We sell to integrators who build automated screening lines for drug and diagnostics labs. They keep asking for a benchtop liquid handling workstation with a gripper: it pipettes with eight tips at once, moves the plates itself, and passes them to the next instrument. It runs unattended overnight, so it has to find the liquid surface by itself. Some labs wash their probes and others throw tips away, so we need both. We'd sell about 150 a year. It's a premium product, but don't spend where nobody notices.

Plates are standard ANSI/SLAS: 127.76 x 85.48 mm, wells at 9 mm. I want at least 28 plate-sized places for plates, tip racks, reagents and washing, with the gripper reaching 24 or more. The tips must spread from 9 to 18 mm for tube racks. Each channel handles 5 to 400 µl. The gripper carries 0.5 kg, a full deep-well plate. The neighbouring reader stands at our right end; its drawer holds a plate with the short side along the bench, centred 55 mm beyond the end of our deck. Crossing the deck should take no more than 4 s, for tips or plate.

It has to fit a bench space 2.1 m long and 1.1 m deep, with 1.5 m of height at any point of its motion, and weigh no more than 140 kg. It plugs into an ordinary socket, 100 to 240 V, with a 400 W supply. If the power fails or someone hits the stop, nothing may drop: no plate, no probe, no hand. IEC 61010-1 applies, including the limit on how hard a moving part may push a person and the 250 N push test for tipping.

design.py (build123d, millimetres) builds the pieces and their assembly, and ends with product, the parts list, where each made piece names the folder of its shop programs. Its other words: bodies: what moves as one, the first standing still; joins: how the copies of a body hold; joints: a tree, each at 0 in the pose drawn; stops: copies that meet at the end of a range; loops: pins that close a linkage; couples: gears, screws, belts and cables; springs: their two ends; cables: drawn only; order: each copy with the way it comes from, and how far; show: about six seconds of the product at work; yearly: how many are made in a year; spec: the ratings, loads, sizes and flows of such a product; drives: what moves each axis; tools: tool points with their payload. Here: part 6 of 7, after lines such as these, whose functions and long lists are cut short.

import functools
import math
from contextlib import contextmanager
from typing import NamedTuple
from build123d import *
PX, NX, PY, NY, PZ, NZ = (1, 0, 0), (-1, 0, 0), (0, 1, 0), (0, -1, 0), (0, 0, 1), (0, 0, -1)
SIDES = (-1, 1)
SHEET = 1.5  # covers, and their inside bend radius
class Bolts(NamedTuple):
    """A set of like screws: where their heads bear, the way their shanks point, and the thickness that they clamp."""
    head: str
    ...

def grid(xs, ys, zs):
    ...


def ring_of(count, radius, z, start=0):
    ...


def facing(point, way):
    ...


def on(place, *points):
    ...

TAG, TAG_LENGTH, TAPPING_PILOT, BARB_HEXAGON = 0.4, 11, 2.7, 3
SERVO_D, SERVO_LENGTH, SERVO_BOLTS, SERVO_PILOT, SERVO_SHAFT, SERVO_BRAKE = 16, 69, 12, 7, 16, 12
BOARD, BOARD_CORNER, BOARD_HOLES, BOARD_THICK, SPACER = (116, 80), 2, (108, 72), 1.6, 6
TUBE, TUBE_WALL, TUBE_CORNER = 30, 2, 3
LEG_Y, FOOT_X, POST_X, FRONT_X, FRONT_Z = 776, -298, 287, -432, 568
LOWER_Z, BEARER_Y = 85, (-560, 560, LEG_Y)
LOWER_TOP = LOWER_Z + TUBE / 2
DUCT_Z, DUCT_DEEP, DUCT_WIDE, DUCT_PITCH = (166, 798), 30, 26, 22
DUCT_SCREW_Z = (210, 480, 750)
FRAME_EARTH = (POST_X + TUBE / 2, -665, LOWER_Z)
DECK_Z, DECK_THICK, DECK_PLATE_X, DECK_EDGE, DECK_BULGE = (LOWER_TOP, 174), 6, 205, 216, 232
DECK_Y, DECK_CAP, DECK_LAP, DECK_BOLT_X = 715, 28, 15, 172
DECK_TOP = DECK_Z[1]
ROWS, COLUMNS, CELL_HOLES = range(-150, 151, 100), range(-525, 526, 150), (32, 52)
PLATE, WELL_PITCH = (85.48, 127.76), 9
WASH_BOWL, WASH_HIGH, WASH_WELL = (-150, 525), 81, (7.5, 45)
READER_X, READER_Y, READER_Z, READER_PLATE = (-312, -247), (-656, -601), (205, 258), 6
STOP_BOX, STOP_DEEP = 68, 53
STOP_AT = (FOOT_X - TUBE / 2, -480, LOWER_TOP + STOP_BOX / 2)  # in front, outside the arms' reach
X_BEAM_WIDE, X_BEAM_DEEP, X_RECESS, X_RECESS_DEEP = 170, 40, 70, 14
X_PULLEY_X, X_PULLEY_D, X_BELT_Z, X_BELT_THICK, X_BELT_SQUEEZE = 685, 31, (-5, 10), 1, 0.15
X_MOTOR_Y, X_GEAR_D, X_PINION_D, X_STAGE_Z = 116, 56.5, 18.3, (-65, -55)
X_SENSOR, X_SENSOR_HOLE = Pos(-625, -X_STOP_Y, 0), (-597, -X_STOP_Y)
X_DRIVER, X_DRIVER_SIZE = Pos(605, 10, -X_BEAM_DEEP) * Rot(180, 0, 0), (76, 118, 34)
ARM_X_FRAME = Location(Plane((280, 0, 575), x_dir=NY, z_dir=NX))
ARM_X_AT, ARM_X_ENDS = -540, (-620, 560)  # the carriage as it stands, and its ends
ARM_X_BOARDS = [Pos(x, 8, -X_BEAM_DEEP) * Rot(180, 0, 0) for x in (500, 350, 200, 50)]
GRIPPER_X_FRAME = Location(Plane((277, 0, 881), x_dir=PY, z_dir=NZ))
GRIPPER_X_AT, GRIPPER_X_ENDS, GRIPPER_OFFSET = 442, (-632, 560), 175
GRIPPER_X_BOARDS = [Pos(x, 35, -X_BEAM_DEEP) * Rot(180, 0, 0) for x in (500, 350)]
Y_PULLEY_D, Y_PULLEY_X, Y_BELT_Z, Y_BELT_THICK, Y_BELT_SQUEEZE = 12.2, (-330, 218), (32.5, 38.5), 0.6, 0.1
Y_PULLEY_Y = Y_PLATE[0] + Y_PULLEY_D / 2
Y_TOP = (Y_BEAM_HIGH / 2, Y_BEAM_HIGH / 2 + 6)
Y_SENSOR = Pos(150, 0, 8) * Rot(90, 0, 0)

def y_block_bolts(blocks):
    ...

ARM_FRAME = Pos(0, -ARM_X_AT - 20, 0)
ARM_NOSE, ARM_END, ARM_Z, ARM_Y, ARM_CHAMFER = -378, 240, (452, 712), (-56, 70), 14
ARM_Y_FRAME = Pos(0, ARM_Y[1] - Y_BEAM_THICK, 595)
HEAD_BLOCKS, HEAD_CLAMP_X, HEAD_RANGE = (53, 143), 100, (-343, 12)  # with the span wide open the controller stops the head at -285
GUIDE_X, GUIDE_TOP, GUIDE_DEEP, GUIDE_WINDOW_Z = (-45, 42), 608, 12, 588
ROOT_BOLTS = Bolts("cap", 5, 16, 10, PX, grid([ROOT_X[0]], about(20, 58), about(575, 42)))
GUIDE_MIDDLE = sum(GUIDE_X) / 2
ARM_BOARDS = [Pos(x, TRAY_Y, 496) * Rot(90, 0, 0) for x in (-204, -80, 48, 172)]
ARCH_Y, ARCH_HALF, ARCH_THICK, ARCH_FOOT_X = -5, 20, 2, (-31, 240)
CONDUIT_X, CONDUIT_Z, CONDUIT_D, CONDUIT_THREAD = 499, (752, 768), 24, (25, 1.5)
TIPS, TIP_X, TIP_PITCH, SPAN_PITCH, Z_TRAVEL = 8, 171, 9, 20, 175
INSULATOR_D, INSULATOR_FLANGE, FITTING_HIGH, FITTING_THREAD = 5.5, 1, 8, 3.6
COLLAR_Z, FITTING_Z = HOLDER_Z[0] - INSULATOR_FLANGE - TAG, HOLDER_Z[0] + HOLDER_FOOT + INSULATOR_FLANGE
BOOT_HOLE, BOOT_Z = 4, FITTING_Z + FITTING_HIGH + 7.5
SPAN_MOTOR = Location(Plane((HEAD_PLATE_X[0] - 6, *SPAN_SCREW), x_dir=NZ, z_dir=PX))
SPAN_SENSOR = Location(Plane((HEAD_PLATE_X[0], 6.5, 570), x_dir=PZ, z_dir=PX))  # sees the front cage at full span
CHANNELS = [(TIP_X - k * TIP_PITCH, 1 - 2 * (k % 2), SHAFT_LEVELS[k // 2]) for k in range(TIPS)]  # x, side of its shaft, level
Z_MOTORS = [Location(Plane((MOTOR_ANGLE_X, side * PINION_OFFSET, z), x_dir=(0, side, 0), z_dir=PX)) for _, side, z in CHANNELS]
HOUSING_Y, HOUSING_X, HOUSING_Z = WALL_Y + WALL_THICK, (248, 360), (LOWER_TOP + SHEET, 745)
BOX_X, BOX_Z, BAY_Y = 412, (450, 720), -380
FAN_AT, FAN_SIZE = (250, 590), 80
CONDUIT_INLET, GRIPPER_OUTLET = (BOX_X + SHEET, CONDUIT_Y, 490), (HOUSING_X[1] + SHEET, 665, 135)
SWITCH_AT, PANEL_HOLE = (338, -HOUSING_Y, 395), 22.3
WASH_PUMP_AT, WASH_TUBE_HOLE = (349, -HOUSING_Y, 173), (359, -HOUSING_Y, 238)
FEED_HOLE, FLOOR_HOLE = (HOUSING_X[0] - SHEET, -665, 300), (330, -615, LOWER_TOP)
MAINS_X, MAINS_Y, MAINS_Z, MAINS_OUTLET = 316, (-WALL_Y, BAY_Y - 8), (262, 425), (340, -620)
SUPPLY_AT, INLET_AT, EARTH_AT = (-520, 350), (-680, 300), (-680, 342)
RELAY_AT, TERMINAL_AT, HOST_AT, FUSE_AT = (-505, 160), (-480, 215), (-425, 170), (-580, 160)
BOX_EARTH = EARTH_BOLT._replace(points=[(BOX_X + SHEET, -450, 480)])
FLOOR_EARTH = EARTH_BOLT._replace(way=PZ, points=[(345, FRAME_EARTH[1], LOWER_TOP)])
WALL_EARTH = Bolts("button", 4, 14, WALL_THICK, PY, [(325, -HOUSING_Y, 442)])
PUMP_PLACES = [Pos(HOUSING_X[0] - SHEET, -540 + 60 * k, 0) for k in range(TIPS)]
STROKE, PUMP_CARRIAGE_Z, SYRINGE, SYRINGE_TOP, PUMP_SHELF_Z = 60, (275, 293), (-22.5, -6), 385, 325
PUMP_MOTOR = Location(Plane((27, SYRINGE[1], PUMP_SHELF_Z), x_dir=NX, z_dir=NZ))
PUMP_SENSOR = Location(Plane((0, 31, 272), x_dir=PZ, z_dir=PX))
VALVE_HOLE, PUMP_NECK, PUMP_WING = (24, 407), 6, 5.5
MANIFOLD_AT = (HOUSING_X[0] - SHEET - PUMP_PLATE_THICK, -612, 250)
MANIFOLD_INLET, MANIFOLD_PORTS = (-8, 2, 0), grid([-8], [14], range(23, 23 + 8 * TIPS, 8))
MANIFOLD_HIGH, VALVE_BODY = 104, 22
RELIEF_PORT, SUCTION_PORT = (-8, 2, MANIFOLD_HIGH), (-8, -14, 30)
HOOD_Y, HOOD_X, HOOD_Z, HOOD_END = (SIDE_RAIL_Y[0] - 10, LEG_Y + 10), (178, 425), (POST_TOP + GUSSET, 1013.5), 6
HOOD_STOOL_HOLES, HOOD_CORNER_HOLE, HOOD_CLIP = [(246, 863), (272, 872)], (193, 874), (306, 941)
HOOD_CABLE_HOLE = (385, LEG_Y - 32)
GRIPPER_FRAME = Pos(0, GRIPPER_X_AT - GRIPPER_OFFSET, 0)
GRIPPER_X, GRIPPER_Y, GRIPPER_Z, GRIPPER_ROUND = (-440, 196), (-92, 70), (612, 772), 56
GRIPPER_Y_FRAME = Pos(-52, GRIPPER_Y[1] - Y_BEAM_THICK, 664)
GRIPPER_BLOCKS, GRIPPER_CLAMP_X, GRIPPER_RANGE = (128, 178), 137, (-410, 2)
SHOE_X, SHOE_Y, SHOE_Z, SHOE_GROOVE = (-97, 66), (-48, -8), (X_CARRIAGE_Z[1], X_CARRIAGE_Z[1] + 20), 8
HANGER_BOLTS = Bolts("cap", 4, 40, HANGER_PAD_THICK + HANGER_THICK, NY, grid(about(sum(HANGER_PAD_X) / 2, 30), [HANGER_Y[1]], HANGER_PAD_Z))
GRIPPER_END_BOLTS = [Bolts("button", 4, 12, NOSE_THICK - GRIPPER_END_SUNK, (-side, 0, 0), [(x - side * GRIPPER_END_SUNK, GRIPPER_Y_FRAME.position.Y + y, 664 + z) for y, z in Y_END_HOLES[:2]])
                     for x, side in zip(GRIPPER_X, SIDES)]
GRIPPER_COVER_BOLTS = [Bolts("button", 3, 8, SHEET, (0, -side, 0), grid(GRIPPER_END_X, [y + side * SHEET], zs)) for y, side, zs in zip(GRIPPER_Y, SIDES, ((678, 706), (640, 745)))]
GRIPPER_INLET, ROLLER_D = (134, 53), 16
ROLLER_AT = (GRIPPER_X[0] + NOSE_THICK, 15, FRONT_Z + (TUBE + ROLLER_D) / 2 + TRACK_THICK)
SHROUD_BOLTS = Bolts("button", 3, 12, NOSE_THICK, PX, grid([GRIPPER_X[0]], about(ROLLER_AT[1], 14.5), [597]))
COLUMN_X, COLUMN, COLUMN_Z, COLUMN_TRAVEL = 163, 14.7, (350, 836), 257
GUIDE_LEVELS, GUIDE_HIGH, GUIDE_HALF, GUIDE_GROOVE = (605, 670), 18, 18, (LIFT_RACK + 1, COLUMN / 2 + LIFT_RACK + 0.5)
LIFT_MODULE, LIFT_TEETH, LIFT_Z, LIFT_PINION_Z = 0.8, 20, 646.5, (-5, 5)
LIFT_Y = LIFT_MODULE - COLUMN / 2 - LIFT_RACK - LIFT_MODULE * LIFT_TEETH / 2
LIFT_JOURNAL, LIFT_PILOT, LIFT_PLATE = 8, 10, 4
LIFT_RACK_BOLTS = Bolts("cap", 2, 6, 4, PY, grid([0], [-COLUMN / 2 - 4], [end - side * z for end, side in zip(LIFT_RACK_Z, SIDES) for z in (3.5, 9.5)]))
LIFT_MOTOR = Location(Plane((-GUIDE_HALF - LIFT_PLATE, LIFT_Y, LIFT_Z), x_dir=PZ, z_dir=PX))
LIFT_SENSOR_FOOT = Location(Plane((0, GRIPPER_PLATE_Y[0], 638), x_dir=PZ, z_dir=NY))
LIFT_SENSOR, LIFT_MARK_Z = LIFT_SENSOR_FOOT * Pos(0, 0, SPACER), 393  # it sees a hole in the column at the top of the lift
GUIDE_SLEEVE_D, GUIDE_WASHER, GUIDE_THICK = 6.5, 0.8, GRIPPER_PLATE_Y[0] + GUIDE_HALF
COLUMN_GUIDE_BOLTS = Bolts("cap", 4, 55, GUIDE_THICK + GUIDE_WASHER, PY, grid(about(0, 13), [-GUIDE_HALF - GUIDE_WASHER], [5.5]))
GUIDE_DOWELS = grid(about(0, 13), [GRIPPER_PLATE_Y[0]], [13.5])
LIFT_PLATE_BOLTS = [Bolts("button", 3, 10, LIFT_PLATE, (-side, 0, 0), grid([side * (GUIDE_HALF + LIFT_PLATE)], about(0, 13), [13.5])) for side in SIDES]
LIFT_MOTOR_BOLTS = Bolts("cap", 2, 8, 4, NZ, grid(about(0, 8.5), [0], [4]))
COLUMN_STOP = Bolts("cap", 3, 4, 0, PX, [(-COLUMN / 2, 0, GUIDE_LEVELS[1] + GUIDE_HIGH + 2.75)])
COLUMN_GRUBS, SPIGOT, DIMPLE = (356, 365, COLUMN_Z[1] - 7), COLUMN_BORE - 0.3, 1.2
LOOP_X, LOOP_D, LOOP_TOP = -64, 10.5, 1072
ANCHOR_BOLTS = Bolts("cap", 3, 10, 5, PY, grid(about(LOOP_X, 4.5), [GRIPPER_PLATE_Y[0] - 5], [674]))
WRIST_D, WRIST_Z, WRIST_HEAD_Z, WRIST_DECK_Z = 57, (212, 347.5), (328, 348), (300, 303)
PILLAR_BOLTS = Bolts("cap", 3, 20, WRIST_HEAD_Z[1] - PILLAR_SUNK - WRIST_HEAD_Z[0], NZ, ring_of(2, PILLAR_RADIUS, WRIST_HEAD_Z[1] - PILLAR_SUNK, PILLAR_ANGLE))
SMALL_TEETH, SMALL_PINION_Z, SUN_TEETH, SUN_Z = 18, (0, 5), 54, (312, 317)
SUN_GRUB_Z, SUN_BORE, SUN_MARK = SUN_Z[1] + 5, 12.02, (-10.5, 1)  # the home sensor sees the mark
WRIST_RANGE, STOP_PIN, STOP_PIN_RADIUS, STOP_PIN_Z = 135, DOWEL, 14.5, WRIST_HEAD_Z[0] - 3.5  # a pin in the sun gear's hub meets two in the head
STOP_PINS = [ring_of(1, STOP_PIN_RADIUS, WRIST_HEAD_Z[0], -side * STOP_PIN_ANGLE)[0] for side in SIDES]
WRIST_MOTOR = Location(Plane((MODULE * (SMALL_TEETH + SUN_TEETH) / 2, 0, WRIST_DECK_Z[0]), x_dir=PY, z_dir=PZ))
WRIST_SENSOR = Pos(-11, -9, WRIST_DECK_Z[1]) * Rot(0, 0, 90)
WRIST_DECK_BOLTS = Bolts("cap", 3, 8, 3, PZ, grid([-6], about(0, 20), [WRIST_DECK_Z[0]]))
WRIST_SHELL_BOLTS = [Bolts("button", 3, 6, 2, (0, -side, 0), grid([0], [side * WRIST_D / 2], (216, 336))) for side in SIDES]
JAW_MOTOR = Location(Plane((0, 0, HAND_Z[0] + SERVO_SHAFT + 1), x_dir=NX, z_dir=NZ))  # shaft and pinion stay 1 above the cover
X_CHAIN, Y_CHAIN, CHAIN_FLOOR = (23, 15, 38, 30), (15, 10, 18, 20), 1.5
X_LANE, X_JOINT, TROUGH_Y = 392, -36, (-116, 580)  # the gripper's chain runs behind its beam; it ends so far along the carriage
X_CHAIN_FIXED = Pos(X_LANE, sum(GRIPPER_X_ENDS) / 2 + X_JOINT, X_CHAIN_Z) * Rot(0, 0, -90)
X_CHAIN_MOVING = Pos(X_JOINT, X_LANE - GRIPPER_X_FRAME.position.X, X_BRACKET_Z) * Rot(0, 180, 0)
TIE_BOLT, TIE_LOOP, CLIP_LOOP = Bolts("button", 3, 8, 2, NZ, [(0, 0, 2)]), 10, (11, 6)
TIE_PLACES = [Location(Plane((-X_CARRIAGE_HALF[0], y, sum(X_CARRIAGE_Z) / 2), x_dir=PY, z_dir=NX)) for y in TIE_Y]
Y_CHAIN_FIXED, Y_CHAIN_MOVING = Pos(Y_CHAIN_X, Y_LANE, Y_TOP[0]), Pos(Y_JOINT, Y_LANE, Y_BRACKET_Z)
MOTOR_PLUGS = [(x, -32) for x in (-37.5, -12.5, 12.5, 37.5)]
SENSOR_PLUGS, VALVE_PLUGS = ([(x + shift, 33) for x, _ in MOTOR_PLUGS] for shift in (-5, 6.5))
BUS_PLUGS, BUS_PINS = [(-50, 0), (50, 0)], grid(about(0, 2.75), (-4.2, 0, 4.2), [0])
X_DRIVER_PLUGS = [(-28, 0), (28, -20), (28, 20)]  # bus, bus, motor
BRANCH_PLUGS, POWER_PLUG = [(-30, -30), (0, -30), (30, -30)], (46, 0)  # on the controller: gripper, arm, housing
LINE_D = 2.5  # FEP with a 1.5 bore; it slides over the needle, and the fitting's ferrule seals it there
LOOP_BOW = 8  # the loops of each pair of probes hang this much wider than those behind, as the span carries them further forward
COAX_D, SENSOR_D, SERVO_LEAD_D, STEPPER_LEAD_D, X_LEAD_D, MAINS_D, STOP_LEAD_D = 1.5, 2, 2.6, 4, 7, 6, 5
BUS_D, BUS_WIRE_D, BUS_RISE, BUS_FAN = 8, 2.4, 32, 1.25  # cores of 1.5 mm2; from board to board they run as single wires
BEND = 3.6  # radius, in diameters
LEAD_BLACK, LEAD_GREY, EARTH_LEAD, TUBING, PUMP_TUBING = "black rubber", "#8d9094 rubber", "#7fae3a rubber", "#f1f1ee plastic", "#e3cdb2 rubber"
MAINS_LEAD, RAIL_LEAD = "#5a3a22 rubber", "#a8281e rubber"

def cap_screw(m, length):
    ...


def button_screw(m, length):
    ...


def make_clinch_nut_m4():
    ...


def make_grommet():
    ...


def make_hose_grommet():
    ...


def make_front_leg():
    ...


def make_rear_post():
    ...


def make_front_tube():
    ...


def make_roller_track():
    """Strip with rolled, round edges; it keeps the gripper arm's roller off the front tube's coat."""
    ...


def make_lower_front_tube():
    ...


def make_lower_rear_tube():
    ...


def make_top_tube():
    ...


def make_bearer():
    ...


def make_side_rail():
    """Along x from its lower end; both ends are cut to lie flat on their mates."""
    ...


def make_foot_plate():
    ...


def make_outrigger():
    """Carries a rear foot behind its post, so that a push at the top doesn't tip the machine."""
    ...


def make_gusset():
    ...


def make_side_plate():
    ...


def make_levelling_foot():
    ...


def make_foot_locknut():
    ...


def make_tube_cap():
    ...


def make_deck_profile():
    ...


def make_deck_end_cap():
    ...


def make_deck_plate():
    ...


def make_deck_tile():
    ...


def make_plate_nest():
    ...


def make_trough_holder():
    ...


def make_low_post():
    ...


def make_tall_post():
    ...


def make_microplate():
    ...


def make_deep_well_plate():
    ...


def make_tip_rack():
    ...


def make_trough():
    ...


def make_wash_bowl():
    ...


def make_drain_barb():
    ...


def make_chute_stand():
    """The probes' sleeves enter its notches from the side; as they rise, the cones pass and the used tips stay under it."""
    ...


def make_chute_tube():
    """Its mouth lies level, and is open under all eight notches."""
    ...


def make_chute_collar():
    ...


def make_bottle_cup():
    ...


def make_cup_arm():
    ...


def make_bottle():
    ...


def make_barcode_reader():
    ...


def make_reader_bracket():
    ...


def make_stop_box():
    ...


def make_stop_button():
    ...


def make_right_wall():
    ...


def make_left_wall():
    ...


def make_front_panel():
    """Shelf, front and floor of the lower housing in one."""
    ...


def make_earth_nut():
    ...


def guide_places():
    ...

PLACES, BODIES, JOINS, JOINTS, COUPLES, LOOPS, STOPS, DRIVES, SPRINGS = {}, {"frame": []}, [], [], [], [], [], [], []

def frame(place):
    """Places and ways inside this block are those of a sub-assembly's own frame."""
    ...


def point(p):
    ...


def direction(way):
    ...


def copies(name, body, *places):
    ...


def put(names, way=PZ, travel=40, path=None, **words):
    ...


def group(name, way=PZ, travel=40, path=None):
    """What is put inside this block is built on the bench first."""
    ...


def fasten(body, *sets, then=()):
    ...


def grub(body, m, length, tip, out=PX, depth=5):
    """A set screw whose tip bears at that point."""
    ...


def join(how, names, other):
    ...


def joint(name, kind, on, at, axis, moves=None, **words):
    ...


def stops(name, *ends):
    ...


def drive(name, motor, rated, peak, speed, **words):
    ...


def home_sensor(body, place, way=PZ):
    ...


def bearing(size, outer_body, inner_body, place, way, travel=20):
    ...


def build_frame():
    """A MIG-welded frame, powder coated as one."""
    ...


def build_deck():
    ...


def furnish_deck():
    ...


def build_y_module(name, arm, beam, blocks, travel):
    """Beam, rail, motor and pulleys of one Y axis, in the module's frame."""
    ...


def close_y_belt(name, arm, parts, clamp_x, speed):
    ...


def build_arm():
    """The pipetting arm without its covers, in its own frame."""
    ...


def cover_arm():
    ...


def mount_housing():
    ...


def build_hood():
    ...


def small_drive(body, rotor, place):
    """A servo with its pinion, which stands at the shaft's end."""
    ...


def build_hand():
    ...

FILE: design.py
def build_wrist():
    """No press force passes through the balls: the upper bearing goes onto the spindle by its inner ring, and into the head by
    its outer ring; the lower one is pressed by both rings at once, with head and spindle on a stepped anvil."""
    head = put(copies("Wrist head", "wrist"))[0]
    with group("wrist spindle", PZ, 45):
        spindle = put(copies("Wrist spindle", "gripper z"))[0]
        upper = bearing(6801, "wrist", "gripper z", Pos(0, 0, WRIST_HEAD_Z[1] - 5), NZ, 40)
    rings = [upper, bearing(6801, "wrist", "gripper z", Pos(0, 0, WRIST_HEAD_Z[0]), NZ, 25)]
    join("press", [r[0] for r in rings], head)
    join("press", [r[1] for r in rings], spindle)
    pins = put(copies("Dowel 3x10", "wrist", *[Pos(x, y, z - 5.5) for x, y, z in STOP_PINS]), NZ, 10)
    join("press", pins, head)
    with group("sun gear", NZ, 20):
        sun = put(copies("Sun gear", "gripper z"))[0]
        finger = put(copies("Dowel 3x10", "gripper z", facing((SUN_BORE / 2 + 0.4, 0, STOP_PIN_Z), PX)), PX, 10)[0]
        join("press", [finger], sun)
    grub("gripper z", 3, 4, (-5.5, 0, SUN_GRUB_Z), NX)
    put(copies("Wrist spacer", "wrist", *[facing(p, NZ) for p in WRIST_DECK_BOLTS.at(WRIST_HEAD_Z[0] - WRIST_DECK_Z[0])]), NZ, 12)
    with group("wrist drive", NZ, 30):
        deck = put(copies("Wrist deck", "wrist"))[0]
        join("snap", put(copies("Small grommet", "wrist", Pos(0, 0, WRIST_DECK_Z[1])), PZ, 10), deck)
        motor, pinion = small_drive("wrist", "wrist rotor", WRIST_MOTOR)
        home_sensor("wrist", WRIST_SENSOR)
    fasten("wrist", WRIST_DECK_BOLTS)
    with group("hand", NZ, 105):
        build_hand()
    fasten("wrist", PILLAR_BOLTS)
    put(copies("Wrist shell", "wrist"), PZ, 165)
    fasten("wrist", *WRIST_SHELL_BOLTS)
    joint("wrist", "hinge", "gripper z", (0, 0, sum(WRIST_HEAD_Z) / 2), PZ, range=[-WRIST_RANGE, WRIST_RANGE])
    stops("wrist", *[(side * WRIST_RANGE, pin, finger) for side, pin in zip(SIDES, pins)])
    COUPLES.append({"follows": "wrist rotor", "drive": "wrist", "between": [pinion, sun], "ratio": SUN_TEETH / SMALL_TEETH})
    drive("wrist", motor, 0.5, 0.85, 90)  # 0.19 N m x 3


def build_gripper_arm():
    with frame(GRIPPER_Y_FRAME):
        y_drive = build_y_module("gripper y", "gripper x", "Gripper beam", GRIPPER_BLOCKS, GRIPPER_RANGE)
    column = Pos(COLUMN_X, 0, 0)
    with group("gripper carriage", NY, 20), frame(column):
        plate = put(copies("Gripper carriage", "gripper y"))[0]
        dowels = [facing(p, PY) * Pos(0, 0, -4.5) for place in guide_places() for p in on(place, *GUIDE_DOWELS)]
        dowels = put(copies("Dowel 3x10", "gripper y", *dowels), NY, 10)
        join("press", dowels, plate)
    with frame(GRIPPER_Y_FRAME):
        fasten("gripper y", y_block_bolts(GRIPPER_BLOCKS))
        close_y_belt("gripper y", "gripper x", y_drive, GRIPPER_CLAMP_X, 300)
    with frame(column):
        put(copies("Board spacer", "gripper y", LIFT_SENSOR_FOOT), NY, 12)
        home_sensor("gripper y", LIFT_SENSOR)
        guides = put(copies("Column guide", "gripper y", *guide_places()), NY, 15)
        bolts = COLUMN_GUIDE_BOLTS.moved(*guide_places())
        for k, guide in enumerate(guides):
            join("press", dowels[2 * k:2 * k + 2], guide)
        put(copies("Guide sleeve", "gripper y", *[facing(p, PY) for p in bolts.at(GUIDE_WASHER)]), NY, 50)
        put(copies("Washer M4", "gripper y", *[facing(p, PY) for p in bolts.points]), NY, 10)
        fasten("gripper y", bolts)
        with group("column", PZ, 350):
            bar = put(copies("Column", "gripper z"))[0]
            rack = put(copies("Lift rack", "gripper z"), NY, 10)[0]
            join("glue", [rack], bar)
            stop = fasten("gripper z", LIFT_RACK_BOLTS, COLUMN_STOP)[0]
            put(copies("Column cap", "gripper z", Pos(0, 0, COLUMN_Z[1])), PZ, 20)
            grub("gripper z", 3, 3, (-SPIGOT / 2, 0, COLUMN_GRUBS[2]), NX)
        with group("lift drive", NX, 50):
            put(copies("Lift motor plate", "gripper y"))
            with frame(LIFT_MOTOR):
                motor = put(copies("Lift servo", "gripper y") + copies("Lift servo shaft", "lift rotor"), NZ, 35)
                fasten("gripper y", LIFT_MOTOR_BOLTS)
                pinion = put(copies("Lift pinion", "lift rotor", Pos(0, 0, GUIDE_HALF + LIFT_PLATE)), PZ, 25)[0]
                grub("lift rotor", 3, 4, (1.5, 0, GUIDE_HALF - 5))
                joint("lift rotor", "hinge", "gripper y", (0, 0, 0), PZ)
        with group("lift bearing", PX, 15):
            plate = put(copies("Lift motor plate", "gripper y", Pos(2 * GUIDE_HALF + LIFT_PLATE, 0, 0)))[0]
            join("press", put(copies("Lift bush", "gripper y", facing((GUIDE_HALF, LIFT_Y, LIFT_Z), PX)), NX, 10), plate)
        fasten("gripper y", *[b.moved(*guide_places()) for b in LIFT_PLATE_BOLTS])
        put(copies("Loop anchor", "gripper y"), NY, 15)
        fasten("gripper y", ANCHOR_BOLTS)
        with group("wrist", NZ, 30):
            build_wrist()
        fasten("gripper z", Bolts("set", 3, 3, 1, PX, grid([DIMPLE - SPIGOT / 2 - 3], [0], COLUMN_GRUBS[:2])))
        joint("gripper z", "slide", "gripper y", (0, 0, LIFT_Z), PZ, range=[0, COLUMN_TRAVEL])
    COUPLES.append({"follows": "lift rotor", "drive": "gripper z", "between": [pinion, rack], "ratio": 360 / (LIFT_TEETH * math.pi * LIFT_MODULE)})
    stops("gripper z", (0, stop, guides[1]), (COLUMN_TRAVEL, "Wrist head-1", guides[0]))
    drive("gripper z", motor, 55, 85, 150, brake=True)  # 0.45 N m on a pitch radius of 8
    with group("gripper nose", NX, 25):
        put(copies("Gripper nose", "gripper x"))
        roller = put(copies("Roller", "roller", facing(ROLLER_AT, PX)) + copies("Roller stud", "gripper x", facing(ROLLER_AT, PX)), PX, 12)[0]
        put(copies("Roller shroud", "gripper x"), PX, 20)
        fasten("gripper x", SHROUD_BOLTS)
    put(copies("Gripper tail", "gripper x"), PX, 15)
    fasten("gripper x", *GRIPPER_END_BOLTS)
    put(copies("Round cover", "gripper x"), NY, 85)
    with group("flat cover", PY, 65):
        cover = put(copies("Flat cover", "gripper x"))[0]
        join("snap", put(copies("Grommet", "gripper x", Pos(*GRIPPER_INLET, GRIPPER_Z[1])), PZ, 10), cover)
    fasten("gripper x", *GRIPPER_COVER_BOLTS)
    joint("roller", "hinge", "gripper x", ROLLER_AT, PX)
    COUPLES.append({"follows": "roller", "drive": "gripper x", "between": [roller, "Roller track-1"], "friction": True, "ratio": 360 / (math.pi * ROLLER_D)})


# ---------------------------------------------------------------- Cables and lines

CABLES, PIN_ROWS = [], {}


def cable(d, finish, *runs, shift=(0, 0, 0), radius=0):
    """Each run is a body and the corners of the way along it; between two runs the cable hangs free."""
    through = []
    for body, *corners in runs:
        points = [Vector(point(c)) + Vector(shift) for c in corners]
        ways = [(b - a).normalized() for a, b in zip(points, points[1:])]
        spans = [(b - a).length for a, b in zip(points, points[1:])]
        cuts = [0] + [(radius or BEND * d) * math.tan(math.radians(a.get_angle(b)) / 2) for a, b in zip(ways, ways[1:])] + [0]
        room = [1] + [min(1, span / (a + b or span)) for span, a, b in zip(spans, cuts, cuts[1:])] + [1]
        marks = [(points[0], ways[0])]
        for k in range(1, len(ways)):
            cut = cuts[k] * min(room[k], room[k + 1])
            marks += [(points[k] - ways[k - 1] * cut, ways[k - 1]), (points[k] + ways[k] * cut, ways[k])]
        marks.append((points[-1], ways[-1]))
        marks = [m for m, before in zip(marks, [None] + marks) if not before or (m[0] - before[0]).length > 0.2]
        through += [[body, [round(v, 2) for v in at], [round(v, 3) for v in way]] for at, way in marks]
    CABLES.append({"d": d, "finish": finish, "through": through})


def twin(d, finish, *runs):
    """Two wires side by side, d across together; at a plug they part for its outer pins."""
    for side in SIDES:
        parted = [(body, *[tuple(Vector(c) + PIN_ROWS.get(c, Vector()) * side * 1.7) for c in corners]) for body, *corners in runs]
        cable(d / 2, finish, *parted, shift=(side * 0.18 * d,) * 3, radius=BEND * d)


def lead(d, *runs):
    # A home sensor's third wire is not drawn
    (twin if d <= SENSOR_D else cable)(d, LEAD_BLACK, *runs)


def plug(place, at, rise):
    """From a plug on a board straight out."""
    corners = on(place, (*at, SPACER + BOARD_THICK), (*at, SPACER + BOARD_THICK + rise))
    row = place.x_axis.direction
    PIN_ROWS.update(dict.fromkeys(corners, row * sum(direction(tuple(row)))))
    return corners


def moved(corners, shift):
    return [tuple(Vector(c) + Vector(shift)) for c in corners]


def stepper_socket(place, side, length, rise):
    """Toward a stepper's socket, and into it."""
    return on(place, (-side / 2 - 5 - rise, 0, 5.5 - length), (-side / 2 - 1, 0, 5.5 - length))


def servo_socket(place, rise, d=SERVO_D, length=SERVO_LENGTH):
    return on(place, (d / 2 + rise, 0, 4 - length), (d / 2 - 3, 0, 4 - length))


def sensor_socket(place, rise):
    return on(place, (18 + rise, 0, 4), (15, 0, 4))


def link(body, a, b, rise=BUS_RISE):
    """The bus from one plug's face to its neighbour's, as six single wires, each to the pin of its own number.
    Both plugs face the same way, so the two rows fan out and pass between each other."""
    far = (a.inverse() * b).position
    for x, y, _ in BUS_PINS:
        lane = BUS_FAN * y + math.copysign(BUS_WIRE_D / 2 + 0.1, x)
        cable(BUS_WIRE_D, LEAD_GREY, (body, *on(a, (x, y, 0), (x, lane, rise), (far.X + x, far.Y + lane, rise), (far.X + x, far.Y + y, far.Z))))


def bus_faces(card):
    return [card * Pos(*at, SPACER + BOARD_THICK) for at in BUS_PLUGS]


def link_boards(body, places):
    for a, b in zip(places, places[1:]):
        link(body, *min(((p, q) for p in bus_faces(a) for q in bus_faces(b)), key=lambda e: (e[0].position - e[1].position).length))


def x_drive(module, card):
    """Links an X driver to the first board. Returns the ways into its bus plug and its motor plug, and out of the motor's socket."""
    faces = [module * X_DRIVER * Pos(*at, X_DRIVER_SIZE[2] - 6) for at in X_DRIVER_PLUGS]
    link("frame", faces[0], bus_faces(card)[1], 20)
    motor = module * Pos(X_PULLEY_X, X_MOTOR_Y, -X_BEAM_DEEP) * Rot(180, 0, 0)
    return on(faces[1], (0, 0, 44), (0, 0, 0)), on(faces[2], (0, 0, 30), (0, 0, 0)), stepper_socket(motor * Pos(-4, 0, 0), 56.4, 64, 46)[::-1]

def energy_chain(size, bodies, fixed, moving, travel):
    """A chain between its two end links, long enough for the whole travel; it is drawn as a round cable, simplified.
    Returns a function that gives the two runs of a lead inside it."""
    _, high, radius, end = size
    joint_x = (fixed.inverse() * moving).position.X
    bend, low, top = (joint_x - travel / 2) / 2 - 6, high / 2, high / 2 + 2 * radius
    cable(high, LEAD_BLACK, (bodies[0], *on(fixed, (0, 0, low), (bend - radius, 0, low), (bend - radius, 0, top), (bend + 1, 0, top))),
          (bodies[1], *on(fixed, (joint_x - 5, 0, top), (joint_x, 0, top))), radius=radius)

    def inside(a, b):
        corner = radius / math.cos(math.pi / 12)
        turn = [(bend + u, 0, low + radius + v) for u, v, _ in ring_of(12, corner, 0, 105)[5::-1]]
        runs = [(end, 0, low), *turn, (bend + 1, 0, top)], [(joint_x - 5, 0, top), (joint_x + end, 0, top)]
        return [on(fixed * Pos(0, a, 1.5 + 0.6 * b), *run) for run in runs]
    return inside


def y_chain(module, bodies, clamp_x, travel):
    return energy_chain(Y_CHAIN, bodies, module * Y_CHAIN_FIXED, module * Pos(clamp_x, 0, 0) * Y_CHAIN_MOVING, travel[1] - travel[0])


def wire_x_sensor(module, card):
    (x, y), end, back = X_SENSOR_HOLE, plug(card, SENSOR_PLUGS[3], 22), -X_BEAM_DEEP - 8
    with frame(module):
        lead(SENSOR_D, ("frame", sensor_socket(X_SENSOR, 0)[1], (x, y, 4), (x, y, back), (end[1][0], y, back), (end[1][0], y, end[1][2]), *end[::-1]))


def housing_boards():
    return [ARM_X_FRAME * place for place in ARM_X_BOARDS]


def supply_terminal(up, x):
    y, z = SUPPLY_AT
    return [(x, y - 100, z + up), (BOX_X - 24, y - 100, z + up)]


def wire_mains_box():
    (iy, iz), (ey, ez), (x, _, z), (ox, oy), (hx, hy, _) = INLET_AT, EARTH_AT, SWITCH_AT, MAINS_OUTLET, FLOOR_HOLE
    inlet, switch = BOX_X - 48, 38 - HOUSING_Y
    cable(MAINS_D, MAINS_LEAD, ("frame", (inlet, iy - 10, iz + 10), (x - 10, iy - 10, iz + 10), (x - 10, iy + 30, z - 45), (x - 4, iy + 30, z), (x - 4, switch, z)))
    cable(MAINS_D, MAINS_LEAD, ("frame", (x + 4, switch, z), *supply_terminal(z - SUPPLY_AT[1], x + 4)))
    (bx, by, bz), (fx, fy, fz), (wx, wy, wz) = (b.at(b.grip + 1.8)[0] for b in (BOX_EARTH, FLOOR_EARTH, WALL_EARTH))
    tag = (FRAME_EARTH[0] + 1.6, FRAME_EARTH[1] + TAG_LENGTH - 2, LOWER_Z)
    for way in ([(inlet, ey + 20, iz - 12), (inlet - 14, ey + 20, iz - 12), (inlet - 14, ey + 20, ez), (bx, ey + 20, ez), (bx, ey + 3.5, ez)],
                [(bx, ey, ez + 3.5), (bx, ey, ez + 26), (inlet - 14, ey, ez + 26), *supply_terminal(ez + 26 - SUPPLY_AT[1], inlet - 14)],
                [(bx, ey - 3.5, ez), (bx, ey - 34, ez), (ox, ey - 34, ez), (ox, ey - 34, 280), (ox, oy - 5.7, 280), (ox, oy - 5.7, 230), (fx + 26, fy + 20, 130), (fx + 26, fy, fz), (fx + 3.5, fy, fz)],
                [(fx - 3.5, fy, fz), (285, fy, fz), (285, wy, 160), (285, wy, wz), (wx - 3.5, wy, wz)],
                [(wx + 3.5, wy, wz), (wx + 22, wy, wz), (wx + 22, wy + 30, bz), (bx, by - 150, bz), (bx, by - 3.5, bz)],
                [(fx, fy + 3.5, fz), (fx, fy + 16, fz), (fx - 4, fy + 24, fz + 30), (hx, hy - 5.5, fz + 30), (hx, hy - 5.5, LOWER_Z), (tag[0], tag[1] + 16, LOWER_Z), tag]):
        cable(3, EARTH_LEAD, ("frame", *way))


def wire_stop_and_rails():
    (ry, rz), (ty, tz), (fy, fz), (ox, oy), controller = RELAY_AT, TERMINAL_AT, FUSE_AT, MAINS_OUTLET, housing_boards()[3]
    terminal = lambda along, x: [(x, ty + along, tz), (BOX_X - 20, ty + along, tz)]
    relay = lambda along, up, x: [(x, ry + along, rz + up), (BOX_X - 38, ry + along, rz + up)]
    fuse = lambda along, x: [(x, fy + along, fz), (BOX_X - 28, fy + along, fz)]
    cable(7, RAIL_LEAD, ("frame", *supply_terminal(-40, ox + 3.5)[::-1], (ox + 3.5, oy, tz), *terminal(-40, ox + 3.5)))
    cable(5, RAIL_LEAD, ("frame", *supply_terminal(-18, ox - 4)[::-1], (ox - 4, oy, rz), *relay(-20, 0, ox - 4)))
    cable(5, RAIL_LEAD, ("frame", *relay(20, 0, 347)[::-1], *terminal(-8, 347)))
    twin(3, LEAD_GREY, ("frame", *terminal(-22, 360)[::-1], (360, ty - 22, fz + 26), (360, fy - 8, fz + 26), *fuse(-8, 360)))
    twin(3, LEAD_GREY, ("frame", *fuse(8, 366)[::-1], (366, fy + 30, rz + 10), (356, ry - 24, rz + 10), *relay(0, 10, 356)))
    (x, y, z), (hx, hy, _) = STOP_AT, FLOOR_HOLE
    cable(STOP_LEAD_D, LEAD_GREY, ("frame", (x + STOP_DEEP, y, z - 8), (x + STOP_DEEP + 19, y, z - 8), (x + STOP_DEEP + 19, y, LOWER_Z), (-190, BEARER_Y[0] + 25, LOWER_Z),
                                   *under_rear_tube(25, hx + 4, hy + 1), (hx + 4, hy + 1, rz - 11), *relay(0, -11, hx + 4)))
    inlet = plug(controller, POWER_PLUG, 60)
    cable(BUS_D, RAIL_LEAD, ("frame", *terminal(40, 334)[::-1], (334, BAY_Y + 30, tz), (334, BAY_Y + 30, 472), (388, BAY_Y + 90, 520), (388, inlet[1][1], 520), *inlet[::-1]))
    port, (y, z) = plug(controller, SENSOR_PLUGS[3], 28), HOST_AT
    cable(4, LEAD_GREY, ("frame", (BOX_X - 10, y, z), (348, y, z), (348, BAY_Y + 14, z), (348, BAY_Y + 14, 470), (356, port[1][1], 480), *port[::-1]))


def under_rear_tube(beside, x, y):
    """From beside the right bearer to under the hole in the housing's floor."""
    lane, low = BEARER_Y[0] + beside, LOWER_Z - TUBE / 2 - 5
    return [(230, lane, LOWER_Z), (262, lane, low), (x, lane, low), (x, y, low)]


def wire_housing():
    boards = housing_boards()
    controller, riser = boards[3], MAINS_X - 7
    bus, driver, motor = x_drive(ARM_X_FRAME, boards[0])
    cable(BUS_D, LEAD_GREY, ("frame", *plug(controller, BRANCH_PLUGS[2], 64), *bus))
    cable(X_LEAD_D, LEAD_BLACK, ("frame", *motor, (driver[0][0], *motor[1][1:]), (driver[0][0], driver[0][1] - 30, motor[1][2] - 60), *driver))
    link_boards("frame", boards[:3])

    def from_below(d, card, at, rise, *corners):
        """Up behind the X beam to a plug."""
        end = plug(card, at, rise)
        x, y, _ = corners[-1]
        lead(d, ("frame", *corners, (x, y, 462), (*end[1][:2], 522), *end[::-1]))

    for k, place in enumerate(PUMP_PLACES):
        card, channel, y, hole = boards[k // 4], 3 - k % 4, place.position.Y, VALVE_HOLE[0]
        from_below(3.5, card, MOTOR_PLUGS[channel], 36, *stepper_socket(place * PUMP_MOTOR, 35, 34, 14)[::-1])
        from_below(SENSOR_D, card, SENSOR_PLUGS[channel], 22, *sensor_socket(place * PUMP_SENSOR, 18)[::-1], (riser, y + 31, 308))
        inlet_coil, outlet_coil = on(place, (-28.5, -14, 411), (-38, -14, 411), (-38, hole + 2, 411)), on(place, (-21, 9.5, 411), (-21, hole - 2, 411))
        from_below(SENSOR_D, card, VALVE_PLUGS[channel], 22, *inlet_coil, (riser - 4, y + hole + 2, 411))
        from_below(SENSOR_D, boards[2], VALVE_PLUGS[3 - k // 2], 22 + 3 * (k % 2), *outlet_coil, (riser - 4, y + hole - 2, 411))
    x, y, z = WASH_PUMP_AT
    from_below(STEPPER_LEAD_D, boards[2], MOTOR_PLUGS[2], 42, (x - 8, y + 60, z - 10), (x - 8, y + 78, z - 10), (318, y + 150, 200), (318, BAY_Y - 20, 200), (322, BAY_Y + 45, 300))
    wire_x_sensor(ARM_X_FRAME, ARM_X_BOARDS[2])
    end, (y, z) = plug(controller, VALVE_PLUGS[0], 24), FAN_AT
    lead(SENSOR_D, ("frame", (BOX_X - 22, y - FAN_SIZE / 2, z - 20), (BOX_X - 22, y - 70, z - 20), (end[1][0], y - 140, end[1][2]), *end[::-1]))
    (x, y, _), lane = FLOOR_HOLE, BEARER_Y[0] + 19
    from_below(4, controller, SENSOR_PLUGS[1], 30, (-270, y, READER_Z[0] - 26), (-256, y, 140), (-272, y + 20, 106), (-272, lane, 106), (-250, lane, LOWER_Z),
               *under_rear_tube(19, x - 4.5, y - 1), (x - 4.5, y - 1, 125), (340, -200, 125))


def to_arch(shift, d):
    """From just behind the rear box along the conduit and the arch, and down into the arm: the fixed run, and the run on the arm."""
    x, y, z = CONDUIT_INLET
    arm_y, bend = ARM_FRAME.position.Y + ARCH_Y, CONDUIT_D * BEND
    fixed = [(x + 18, y, z), (x + 18 + bend, y, z), (x + 18 + bend, y + bend + 20, z)]
    on_arm = [(CONDUIT_X, arm_y, 560), (CONDUIT_X, arm_y, CONDUIT_Z[0] - 5)]
    if d < CONDUIT_D:
        on_arm[1:] = [(CONDUIT_X, arm_y, 786), (400, arm_y, 804), (290, arm_y, 808), (214, arm_y, 797), (196, arm_y, 765), (212, arm_y, 728), (212, arm_y, 706)]
    return moved(fixed, shift), moved(on_arm, shift)


def wire_arm():
    y0 = ARM_FRAME.position.Y
    boards = [ARM_FRAME * place for place in ARM_BOARDS]
    fixed, on_arm = to_arch((0, 0, 0), CONDUIT_D)
    cable(CONDUIT_D, LEAD_BLACK, ("frame", *fixed), ("arm x", *on_arm))
    start, end = plug(housing_boards()[3], BRANCH_PLUGS[1], 32), plug(boards[3], BUS_PLUGS[1], 34)
    fixed, on_arm = to_arch((0, 0, 0), BUS_D)
    _, y, z = CONDUIT_INLET
    cable(BUS_D, LEAD_GREY, ("frame", *start, (start[1][0], y, z + 60), (start[1][0], y, z), *fixed[1:]),
          ("arm x", *on_arm, (212, y0 + ARCH_Y, 600), (222, end[1][1], 540), *end[::-1]))
    link_boards("arm x", boards)
    with frame(ARM_FRAME):
        servo_a, servo_b, _, stepper_card = ARM_BOARDS
        for k, place in enumerate(Z_MOTORS):
            end, socket = plug((servo_a, servo_b)[k // 4], MOTOR_PLUGS[k % 4], 17 + k % 2 * 4), servo_socket(place, 12)
            x, y, z = socket[0]
            lane = end[1][1]
            way = [(x, y, 530 + k), (x, lane, 530 + k), (x + 40, lane, z + 5)] if y < 0 else [(x, lane, z)]
            cable(SERVO_LEAD_D, LEAD_BLACK, ("arm x", socket[1], *socket[:y < 0], *way, (end[1][0] - 14, lane, way[-1][2]), *end[::-1]))
        motor = ARM_Y_FRAME * Pos(Y_PULLEY_X[1], Y_PULLEY_Y, Y_TOP[1]) * Rot(180, 0, 0)
        end, socket = plug(stepper_card, MOTOR_PLUGS[3], 26), stepper_socket(motor, 42, 48, 14)
        cable(STEPPER_LEAD_D, LEAD_BLACK, ("arm x", *socket[::-1], (178, 33, 668), (190, 18, 640), (*end[1][:2], 600), *end[::-1]))
        end, socket = plug(stepper_card, SENSOR_PLUGS[3], 16), sensor_socket(ARM_Y_FRAME * Y_SENSOR, 56)
        lead(SENSOR_D, ("arm x", *socket[::-1], (socket[0][0], 36, 548), (end[1][0], 36, 548), *end[::-1]))
        in_chain = y_chain(ARM_Y_FRAME, ("arm x", "head y"), HEAD_CLAMP_X, HEAD_RANGE)
        for d, at, a, tail in ((3.5, MOTOR_PLUGS[2], 2, stepper_socket(SPAN_MOTOR, 35, 34, 29)), (SENSOR_D, SENSOR_PLUGS[2], -2, sensor_socket(SPAN_SENSOR, 37))):
            start, (fixed, moving) = plug(stepper_card, at, 22), in_chain(a, 0)
            (_, lane, low), (x, _, top) = fixed[0], moving[1]
            rise = [(203 + a, start[1][1], 536), (203 + a, 8, 548), (203 + a, 8, 612), (184 + a, 12, 636), (184 + a, 12, 661), (166 + a, lane, 661), (140, lane, 661), (115, lane, low)]
            lead(d, ("arm x", *start, *rise, *fixed), ("head y", *moving, (x + 16 + a, lane, top), (x + 16 + a, 13 - a, top), (0, 13 - a, 650), *tail))


def wire_hood():
    (hx, hy), (x, y, z) = HOOD_CABLE_HOLE, GRIPPER_OUTLET
    boards = [GRIPPER_X_FRAME * place for place in GRIPPER_X_BOARDS]
    start, (bus, driver, motor) = plug(housing_boards()[3], BRANCH_PLUGS[0], 48), x_drive(GRIPPER_X_FRAME, boards[0])
    duct, clip = POST_X + TUBE / 2 + DUCT_DEEP / 2, (HOOD_Y[1] - CLIP_LOOP[1], HOOD_CLIP[1] + CLIP_LOOP[0])
    coil = [(cx, cy, z - 12 - 3.2 * k) for k, (cx, cy) in enumerate([(425, LEG_Y + 45), (335, LEG_Y + 45), (335, LEG_Y - 34), (425, LEG_Y - 34)] * 3)]
    cable(10, LEAD_GREY, ("frame", *start, (start[1][0], 110, 520), (335, 200, 470), (325, 240, 380), (310, y, 260), (310, y, z), (425, y, z), *coil, (425, LEG_Y + 50, 80), (duct, LEG_Y + 65, 80),
                          (duct, LEG_Y, 120), (duct, LEG_Y, 700), (hx, hy + 10, 745), (hx, hy, 795), (hx, hy, 890), (hx, *clip), (HOOD_CLIP[0] - 52, *clip), (HOOD_CLIP[0] - 48, 724, clip[1] + 8), (bus[0][0], 690, bus[0][2]), *bus))
    y0, y1 = LEG_Y + 38, LEG_Y + 52  # the coil's tie
    cable(2, LEAD_BLACK, ("frame", *[(380, *at) for at in ((y1, 100), (y1, z - 9), (y0, z - 9), (y0, 76), (y1 + 12, 72), (y1, 99))]), radius=6.5)
    link_boards("frame", boards)
    (mx, my, _), (dx, _, high) = motor[1], driver[0]
    cable(X_LEAD_D, LEAD_BLACK, ("frame", *motor, (mx, my, high), (dx + 33, my, high), *driver))
    wire_x_sensor(GRIPPER_X_FRAME, GRIPPER_X_BOARDS[0])


def wire_gripper():
    """Seven leads pass the X chain, two ties on the carriage and the slot beyond the shoe's end; five go on through the Y chain."""
    y0, (ix, iy), column = GRIPPER_FRAME.position.Y, GRIPPER_INLET, GRIPPER_FRAME * Pos(COLUMN_X, 0, 0)
    stepper_card, servo_card = [GRIPPER_X_FRAME * place for place in GRIPPER_X_BOARDS]
    y_frame, carriage = GRIPPER_FRAME * GRIPPER_Y_FRAME, GRIPPER_X_FRAME * Pos(GRIPPER_X_AT, 0, 0)
    _, edge, tie_z = on(carriage * TIE_PLACES[0], (0, 0, TIE_LOOP / 2 + 3))[0]
    past_shoe = GRIPPER_X_AT + SHOE_X[0] - 13
    in_x_chain = energy_chain(X_CHAIN, ("frame", "gripper x"), X_CHAIN_FIXED, carriage * X_CHAIN_MOVING, GRIPPER_X_ENDS[1] - GRIPPER_X_ENDS[0])
    in_y_chain = y_chain(y_frame, ("gripper x", "gripper y"), GRIPPER_CLAMP_X, GRIPPER_RANGE)
    y_motor = stepper_socket(y_frame * Pos(Y_PULLEY_X[1], Y_PULLEY_Y, Y_TOP[1]) * Rot(180, 0, 0), 42, 48, 10)
    lift = servo_socket(column * LIFT_MOTOR, 22, 22, 96)
    leads = [(STEPPER_LEAD_D, stepper_card, MOTOR_PLUGS[0], [(ix + 3, y0 + iy, 730), (y_motor[0][0], y0 + 24, 730), *y_motor], None, None),
             (SENSOR_D, stepper_card, SENSOR_PLUGS[0], [(ix + 2, y0 + iy + 2, 740), (ix - 11, y0 + 43.3, 728), (ix - 11, y0 + 43.3, 682), *sensor_socket(y_frame * Y_SENSOR, 7)], None, None),
             (SERVO_LEAD_D, servo_card, MOTOR_PLUGS[0], None, [(lift[0][0], y0 + 14, 740), *lift], None),
             (SENSOR_D, servo_card, SENSOR_PLUGS[0], None, [(62, y0 + 16, 745), (62, y0 + 23, 663), (COLUMN_X - 14, y0 + 23, 663), *sensor_socket(column * LIFT_SENSOR, 7)], None),
             (SERVO_LEAD_D, servo_card, MOTOR_PLUGS[1], None, None, on(column, (1.4, 1, 293), (8, 18, 283), (14, 18.5, 262)) + servo_socket(column * WRIST_MOTOR, 8.5)),
             (SERVO_LEAD_D, servo_card, MOTOR_PLUGS[2], None, None, on(column, (-1.4, 1, 290.5), (-23, 0, 299)) + servo_socket(column * JAW_MOTOR, 15)),
             (SENSOR_D, servo_card, SENSOR_PLUGS[1], None, None, on(column, (0, -1.4, 307), (0, 15.5, 307), (-11, 15.5, 307)) + sensor_socket(column * WRIST_SENSOR, 7)[1:])]
    loop_x, half = COLUMN_X + LOOP_X, -LOOP_X / 2
    over = [(loop_x, y0, LOOP_TOP - half - 10), (loop_x, y0, LOOP_TOP), (COLUMN_X, y0, LOOP_TOP)]
    cable(LOOP_D, LEAD_BLACK, ("gripper y", (loop_x, y0, 682), (loop_x, y0, 780)), ("gripper z", *over, (COLUMN_X, y0, COLUMN_Z[1] + 22.5)), radius=half)
    for k, (d, card, at, in_arm, on_carriage, in_wrist) in enumerate(leads):
        a, b, _ = ring_of(len(leads), 3, 0)[k]
        start, (fixed, moving) = plug(card, at, 26 + 2 * k), in_x_chain(a, b)
        (lane, entry, low), high, beside = fixed[0], start[1][2], X_LANE + 22 + a
        runs = [("frame", *start, (beside, start[1][1] - 40, high), (beside, entry - 80 + b, high), (beside, entry - 80 + b, low), (lane, entry - 36, low), *fixed),
                ("gripper x", *moving, (lane, edge - 14 + b, moving[1][2]), *moved([(370, edge, 900), (370, edge, tie_z)], (a, b, -a)), (250 + b, edge + b, tie_z - a),
                 *moved([(250, past_shoe, tie_z + 1), (250, past_shoe, 820)], (b, a, -a)), *moved([(205, y0 + iy, 800), (ix, y0 + iy, 800)], (a, b, a)))]
        if in_arm:
            runs[1] += tuple(in_arm)
        else:
            fixed, moving = in_y_chain(*ring_of(len(leads) - 2, 2.6, 0)[k - 2][:2])
            (_, lane, low), (x, _, top) = fixed[0], moving[1]
            runs[1] += ((ix + a, y0 + iy + b, 729 + a), (ix - 41, lane, 729 + a), (ix - 66, lane, low), *fixed)
            runs.append(("gripper y", moving[0], (x + 8, lane, top), (x + 8, y0 + 15, top)))
        if on_carriage:
            runs[2] += tuple(on_carriage)
        if in_wrist:
            core = (in_wrist[0][0] - COLUMN_X, in_wrist[0][1] - y0, 0)
            runs[2] += tuple(moved([(72, y0 + 15, 750), (72, y0 + 10, 666), (loop_x, y0, 666), (loop_x, y0, 780)], core))
            runs += [("gripper z", *moved([over[0], (loop_x, y0, LOOP_TOP - 19), (loop_x + 19, y0, LOOP_TOP), (COLUMN_X - 19, y0, LOOP_TOP), (COLUMN_X, y0, LOOP_TOP - 19), (COLUMN_X, y0, 400)], core)),
                     ("wrist", (*in_wrist[0][:2], 316), *in_wrist)]
        lead(d, *runs)


def lay_hoses():
    """Supply, suction and relief hoses end in the can of system liquid, under the bench. They pass under the left outrigger, ahead of its foot."""
    (mx, my, mz), (px, py, pz), (hx, _, hz), (_, fy, fz), (ox, oy, _) = MANIFOLD_AT, WASH_PUMP_AT, WASH_TUBE_HOLE, FEED_HOLE, FLOOR_HOLE
    cable(4, "#4a4440 rubber", ("frame", (px - 10, py - 14, pz + 22), (hx - 2.2, py - 16, hz), (hx - 2.2, py + 30, hz), (ox - 8, py + 50, 220), (ox - 2, oy + 4.5, 150), (ox - 2, oy + 4.5, 82), (ox - 3, oy + 60, 94),
                                (ox - 3, 560, 94), (ox + 10, 640, 40), (ox + 30, LEG_Y - 10, 2), (ox + 30, LEG_Y + 50, 2)))
    cable(4, PUMP_TUBING, ("frame", (px + 30, py - 14, pz + 22), (hx + 2.2, py - 16, hz), (hx + 2.2, py + 28, hz), (295, fy - 15, hz), (285, fy, fz), (225, fy, fz), (178, fy + 20, fz), (188, my - 10, 200),
                           (mx - 8, my + 2, 182), (mx - 8, my + 2, mz - BARB_HEXAGON)))
    (rx, ry, rz), (sx, sy, sz) = on(Pos(MANIFOLD_AT), RELIEF_PORT, SUCTION_PORT)
    for k, way in enumerate(([(rx, ry, rz + VALVE_BODY), (rx, ry, rz + 50), (mx, fy - 22, rz + 50)], [(sx, sy - VALVE_BODY, sz), (sx, fy - 10, sz), (mx - 1, fy - 10, 220)])):
        (x, y, _), z, out = way[-1], LOWER_TOP + 2.5 + 4.5 * k, ox + 15 + 5 * k
        cable(4, TUBING, ("frame", *way, (x, y, z), (x, DECK_Y + 20, z), (x + 10, DECK_Y + 20, 40), (out, DECK_Y + 25 - 5 * k, 2), (out, LEG_Y + 50, 2)))
    x, y = WASH_BOWL
    cable(7, TUBING, ("frame", (x, y, DECK_TOP - DECK_THICK - 1), (x, y, 55), (300, y + 90, 45), (430, y + 200, 4), (500, y + 215, 3.5)))


def lay_lines():
    y0, sense, behind = ARM_FRAME.position.Y, ARM_FRAME * ARM_BOARDS[2], MAINS_X - 7
    for k, ((x, side, _), pump) in enumerate(zip(CHANNELS, PUMP_PLACES)):
        y, z, (vx, vy) = pump.position.Y, SYRINGE_TOP + 18, (pump.position.X + SYRINGE[0], SYRINGE[1])
        (bx, by, port), lane, riser = Vector(MANIFOLD_AT) + Vector(MANIFOLD_PORTS[TIPS - 1 - k]), 214, y + vy - 31
        along = [(bx, by + 19, port), (lane, by + 19, port), (lane, riser, port)] if k else [(bx, riser, port)]
        cable(LINE_D, PUMP_TUBING, ("frame", (bx, by + BARB_HEXAGON, port), *along, (vx, riser, port + 40), (vx, riser, z), (vx, y + vy - 21, z)))
        a, b, _ = ring_of(TIPS, 6.5, 0)[k]
        fixed, on_arm = to_arch((a, b, a), LINE_D)
        out, slot = -side, GUIDE_MIDDLE - 12 * (k // 2 - 1.5)
        inside = y0 + (61 if out > 0 else -43)
        guide = y0 + ARM_Y[out > 0] + out * (SHEET + 6.5)
        high, bow = 681 + 3 * (k // 2), LOOP_BOW * (k // 2)

        def loop(x0, level, *end):
            """Down the guide, and in a hanging loop to the probe; the loop has slack for the whole travel of head and span."""
            return ([(x0, inside, GUIDE_WINDOW_Z), (x0, guide, GUIDE_WINDOW_Z), (x0, guide, ARM_Z[0] - 6), (x0 - bow - 4, guide, 375), (x0 - bow, guide, 345)],
                    (f"z{k + 1}", (x - 50, y0 + out * 46, level), (x - 12, y0 + out * 42, level), (x, y0 + out * 30, level), *end))

        across = [(190, y0 + out * 14, high), (184, inside, high)]
        down, tip = loop(slot, BOOT_Z, *[(x, y0, z) for z in (BOOT_Z, FITTING_Z + FITTING_HIGH, FITTING_Z + FITTING_THREAD)])
        cable(LINE_D, TUBING, ("frame", (vx, y + vy + 21, z), (vx, y + VALVE_HOLE[0], z), (behind, y + VALVE_HOLE[0], z), (behind, y + VALVE_HOLE[0], 466 + a / 2), (350, *fixed[0][1:2], 470 + a), (378, *fixed[0][1:]), *fixed[1:]),
              ("arm x", *on_arm[:-1], (*on_arm[-1][:2], high), *across, (slot, inside, high), *down), tip)
        start = plug(sense, (SENSOR_PLUGS if out < 0 else MOTOR_PLUGS)[k // 2], 15)
        down, tip = loop(slot + 5, COLLAR_Z - COAX_D / 2, (x, y0 + out * (TAG_LENGTH - 3), COLLAR_Z - COAX_D / 2))
        if out > 0:
            way = [(*start[1][:2], 454), (198, start[1][1], 454), (198, y0 + 20, 540), (198, y0 + 2, 560), (198, y0 + 2, 640), *moved([(190, y0 + 2, high), *across[1:], (slot + 5, inside, high)], (0, 0, 1.5)), *down]
        else:
            way = [(196, start[1][1], 533), (196, inside, 533), (slot + 5, inside, 533), *down]
        cable(COAX_D, LEAD_BLACK, ("arm x", *start, *way), tip)


build_frame()
build_deck()
furnish_deck()
mount_housing()
with frame(ARM_FRAME):
    with group("pipetting arm", path=[(-25, 0, 0), (0, 0, 700)]):
        build_arm()
    fasten("arm x", ROOT_BOLTS)
    cover_arm()
build_hood()
with frame(GRIPPER_FRAME):
    with group("gripper arm", path=[(0, -4, 0), (0, 0, 40), (-75, 0, 0), (0, 0, 800)]):
        build_gripper_arm()
    fasten("gripper x", HANGER_BOLTS)  # tightened with the roller resting on its track
put(copies("Cable duct", "frame"), PX, 15)
put(copies("Tapping screw", "frame", *[facing(p, PX) for p in grid([POST_X + TUBE / 2 + SHEET], [LEG_Y], DUCT_SCREW_Z)]), PX, 40)
wire_mains_box()
wire_stop_and_rails()
wire_housing()
wire_arm()
wire_hood()
wire_gripper()
lay_hoses()
lay_lines()


def all_tips(height):
    return {f"z{k + 1}": height for k in range(TIPS)}


# Nothing travels until it is raised. Both arms serve one deck: the controller parks one while the other makes its whole travel
TIPS_UP, HAND_UP = all_tips(Z_TRAVEL), {"gripper z": COLUMN_TRAVEL}
HAND_OUT = {**HAND_UP, "gripper y": -60}  # to leave the deck, hand and column come forward of the end cap, side plate and gusset
OFF_DECK = (ROWS[1], -805)  # a neighbouring reader's drawer
FIRST = {"head y": TIPS_UP, "span": TIPS_UP, "gripper y": HAND_UP,
         "arm x": {**TIPS_UP, **HAND_OUT, "gripper x": GRIPPER_X_ENDS[0] - GRIPPER_X_AT},
         "gripper x": {**TIPS_UP, **HAND_OUT, "arm x": ARM_X_ENDS[0] - ARM_X_AT}}
for travel in JOINTS:
    if travel["name"] in FIRST:
        travel["after"] = FIRST[travel["name"]]


def tips_over(cell):
    return {"arm x": ARM_FRAME.position.Y - cell[1] - WELL_PITCH / 2, "head y": cell[0] + 3.5 * WELL_PITCH - TIP_X}


def hand_over(cell):
    return {"gripper x": cell[1] - GRIPPER_FRAME.position.Y, "gripper y": cell[0] - COLUMN_X}


def all_syringes(stroke):
    return {f"syringe {k + 1}": stroke for k in range(TIPS)}


if __name__ == "__main__":
    assembly = Compound(children=[
        *[place * make_lower_rear_tube() for place in PLACES["Lower rear tube"]],  # Lower rear tube
        *[place * make_bearer() for place in PLACES["Bearer"]],  # Bearer
        *[place * make_lower_front_tube() for place in PLACES["Lower front tube"]],  # Lower front tube
        *[place * make_rear_post() for place in PLACES["Rear post"]],  # Rear post
        *[place * make_front_leg() for place in PLACES["Front leg"]],  # Front leg
        *[place * make_foot_plate() for place in PLACES["Foot plate"]],  # Foot plate
        *[place * make_outrigger() for place in PLACES["Outrigger"]],  # Outrigger
        *[place * make_side_plate() for place in PLACES["Side plate"]],  # Side plate
        *[place * make_top_tube() for place in PLACES["Top tube"]],  # Top tube
        *[place * make_front_tube() for place in PLACES["Front tube"]],  # Front tube
        *[place * make_side_rail() for place in PLACES["Side rail"]],  # Side rail
        *[place * make_gusset() for place in PLACES["Gusset"]],  # Gusset
        *[place * make_levelling_foot() for place in PLACES["Levelling foot"]],  # Levelling foot
        *[place * make_foot_locknut() for place in PLACES["Foot locknut"]],  # Foot locknut
        *[place * make_roller_track() for place in PLACES["Roller track"]],  # Roller track
        *[place * make_tube_cap() for place in PLACES["Tube cap"]],  # Tube cap
        *[place * make_deck_profile() for place in PLACES["Deck profile"]],  # Deck profile
        *[place * cap_screw(5, 8) for place in PLACES["Cap screw M5x8"]],  # Cap screw M5x8
        *[place * make_deck_plate() for place in PLACES["Deck plate"]],  # Deck plate
        *[place * make_deck_end_cap() for place in PLACES["Deck end cap"]],  # Deck end cap
        *[place * button_screw(4, 16) for place in PLACES["Button screw M4x16"]],  # Button screw M4x16
        *[place * button_screw(4, 12) for place in PLACES["Button screw M4x12"]],  # Button screw M4x12
        *[place * make_deck_tile() for place in PLACES["Deck tile"]],  # Deck tile
        *[place * button_screw(5, 8) for place in PLACES["Button screw M5x8"]],  # Button screw M5x8
        *[place * make_low_post() for place in PLACES["Low post"]],  # Low post
        *[place * make_plate_nest() for place in PLACES["Plate nest"]],  # Plate nest
        *[place * make_tall_post() for place in PLACES["Tall post"]],  # Tall post
        *[place * make_trough_holder() for place in PLACES["Trough holder"]],  # Trough holder
        *[place * make_trough() for place in PLACES["Trough"]],  # Trough
        *[place * make_microplate() for place in PLACES["Microplate"]],  # Microplate
        *[place * make_deep_well_plate() for place in PLACES["Deep well plate"]],  # Deep well plate
        *[place * make_tip_rack() for place in PLACES["Tip rack"]],  # Tip rack
        *[place * make_chute_stand() for place in PLACES["Chute stand"]],  # Chute stand
        *[place * make_chute_tube() for place in PLACES["Chute tube"]],  # Chute tube
        *[place * make_chute_collar() for place in PLACES["Chute collar"]],  # Chute collar
        *[place * button_screw(4, 6) for place in PLACES["Button screw M4x6"]],  # Button screw M4x6
        *[place * make_wash_bowl() for place in PLACES["Wash bowl"]],  # Wash bowl
        *[place * make_drain_barb() for place in PLACES["Drain barb"]],  # Drain barb
        *[place * cap_screw(5, 25) for place in PLACES["Cap screw M5x25"]],  # Cap screw M5x25
        *[place * make_cup_arm() for place in PLACES["Cup arm"]],  # Cup arm
        *[place * make_bottle_cup() for place in PLACES["Bottle cup"]],  # Bottle cup
        *[place * make_bottle() for place in PLACES["Bottle"]],  # Bottle
        *[place * make_reader_bracket() for place in PLACES["Reader bracket"]],  # Reader bracket
        *[place * make_barcode_reader() for place in PLACES["Barcode reader"]],  # Barcode reader
        *[place * make_stop_box() for place in PLACES["Stop box"]],  # Stop box
        *[place * make_stop_button() for place in PLACES["Stop button"]],  # Stop button
        *[place * cap_screw(4, 8) for place in PLACES["Cap screw M4x8"]],  # Cap screw M4x8
        *[place * cap_screw(4, 10) for place in PLACES["Cap screw M4x10"]],  # Cap screw M4x10
        *[place * make_front_panel() for place in PLACES["Front panel"]],  # Front panel

        *[place * make_clinch_nut_m4() for place in PLACES["Clinch nut M4"]],  # Clinch nut M4
        *[place * make_grommet() for place in PLACES["Grommet"]],  # Grommet
        *[place * make_right_wall() for place in PLACES["Right wall"]],  # Right wall
        *[place * make_left_wall() for place in PLACES["Left wall"]],  # Left wall
        *[place * button_screw(4, 10) for place in PLACES["Button screw M4x10"]],  # Button screw M4x10
        *[place * button_screw(4, 8) for place in PLACES["Button screw M4x8"]],  # Button screw M4x8
        *[place * button_screw(3, 6) for place in PLACES["Button screw M3x6"]],  # Button screw M3x6
        *[place * make_hose_grommet() for place in PLACES["Hose grommet"]],  # Hose grommet
        *[place * make_earth_nut() for place in PLACES["Earth nut"]],  # Earth nut
        *[place * button_screw(4, 14) for place in PLACES["Button screw M4x14"]],  # Button screw M4x14
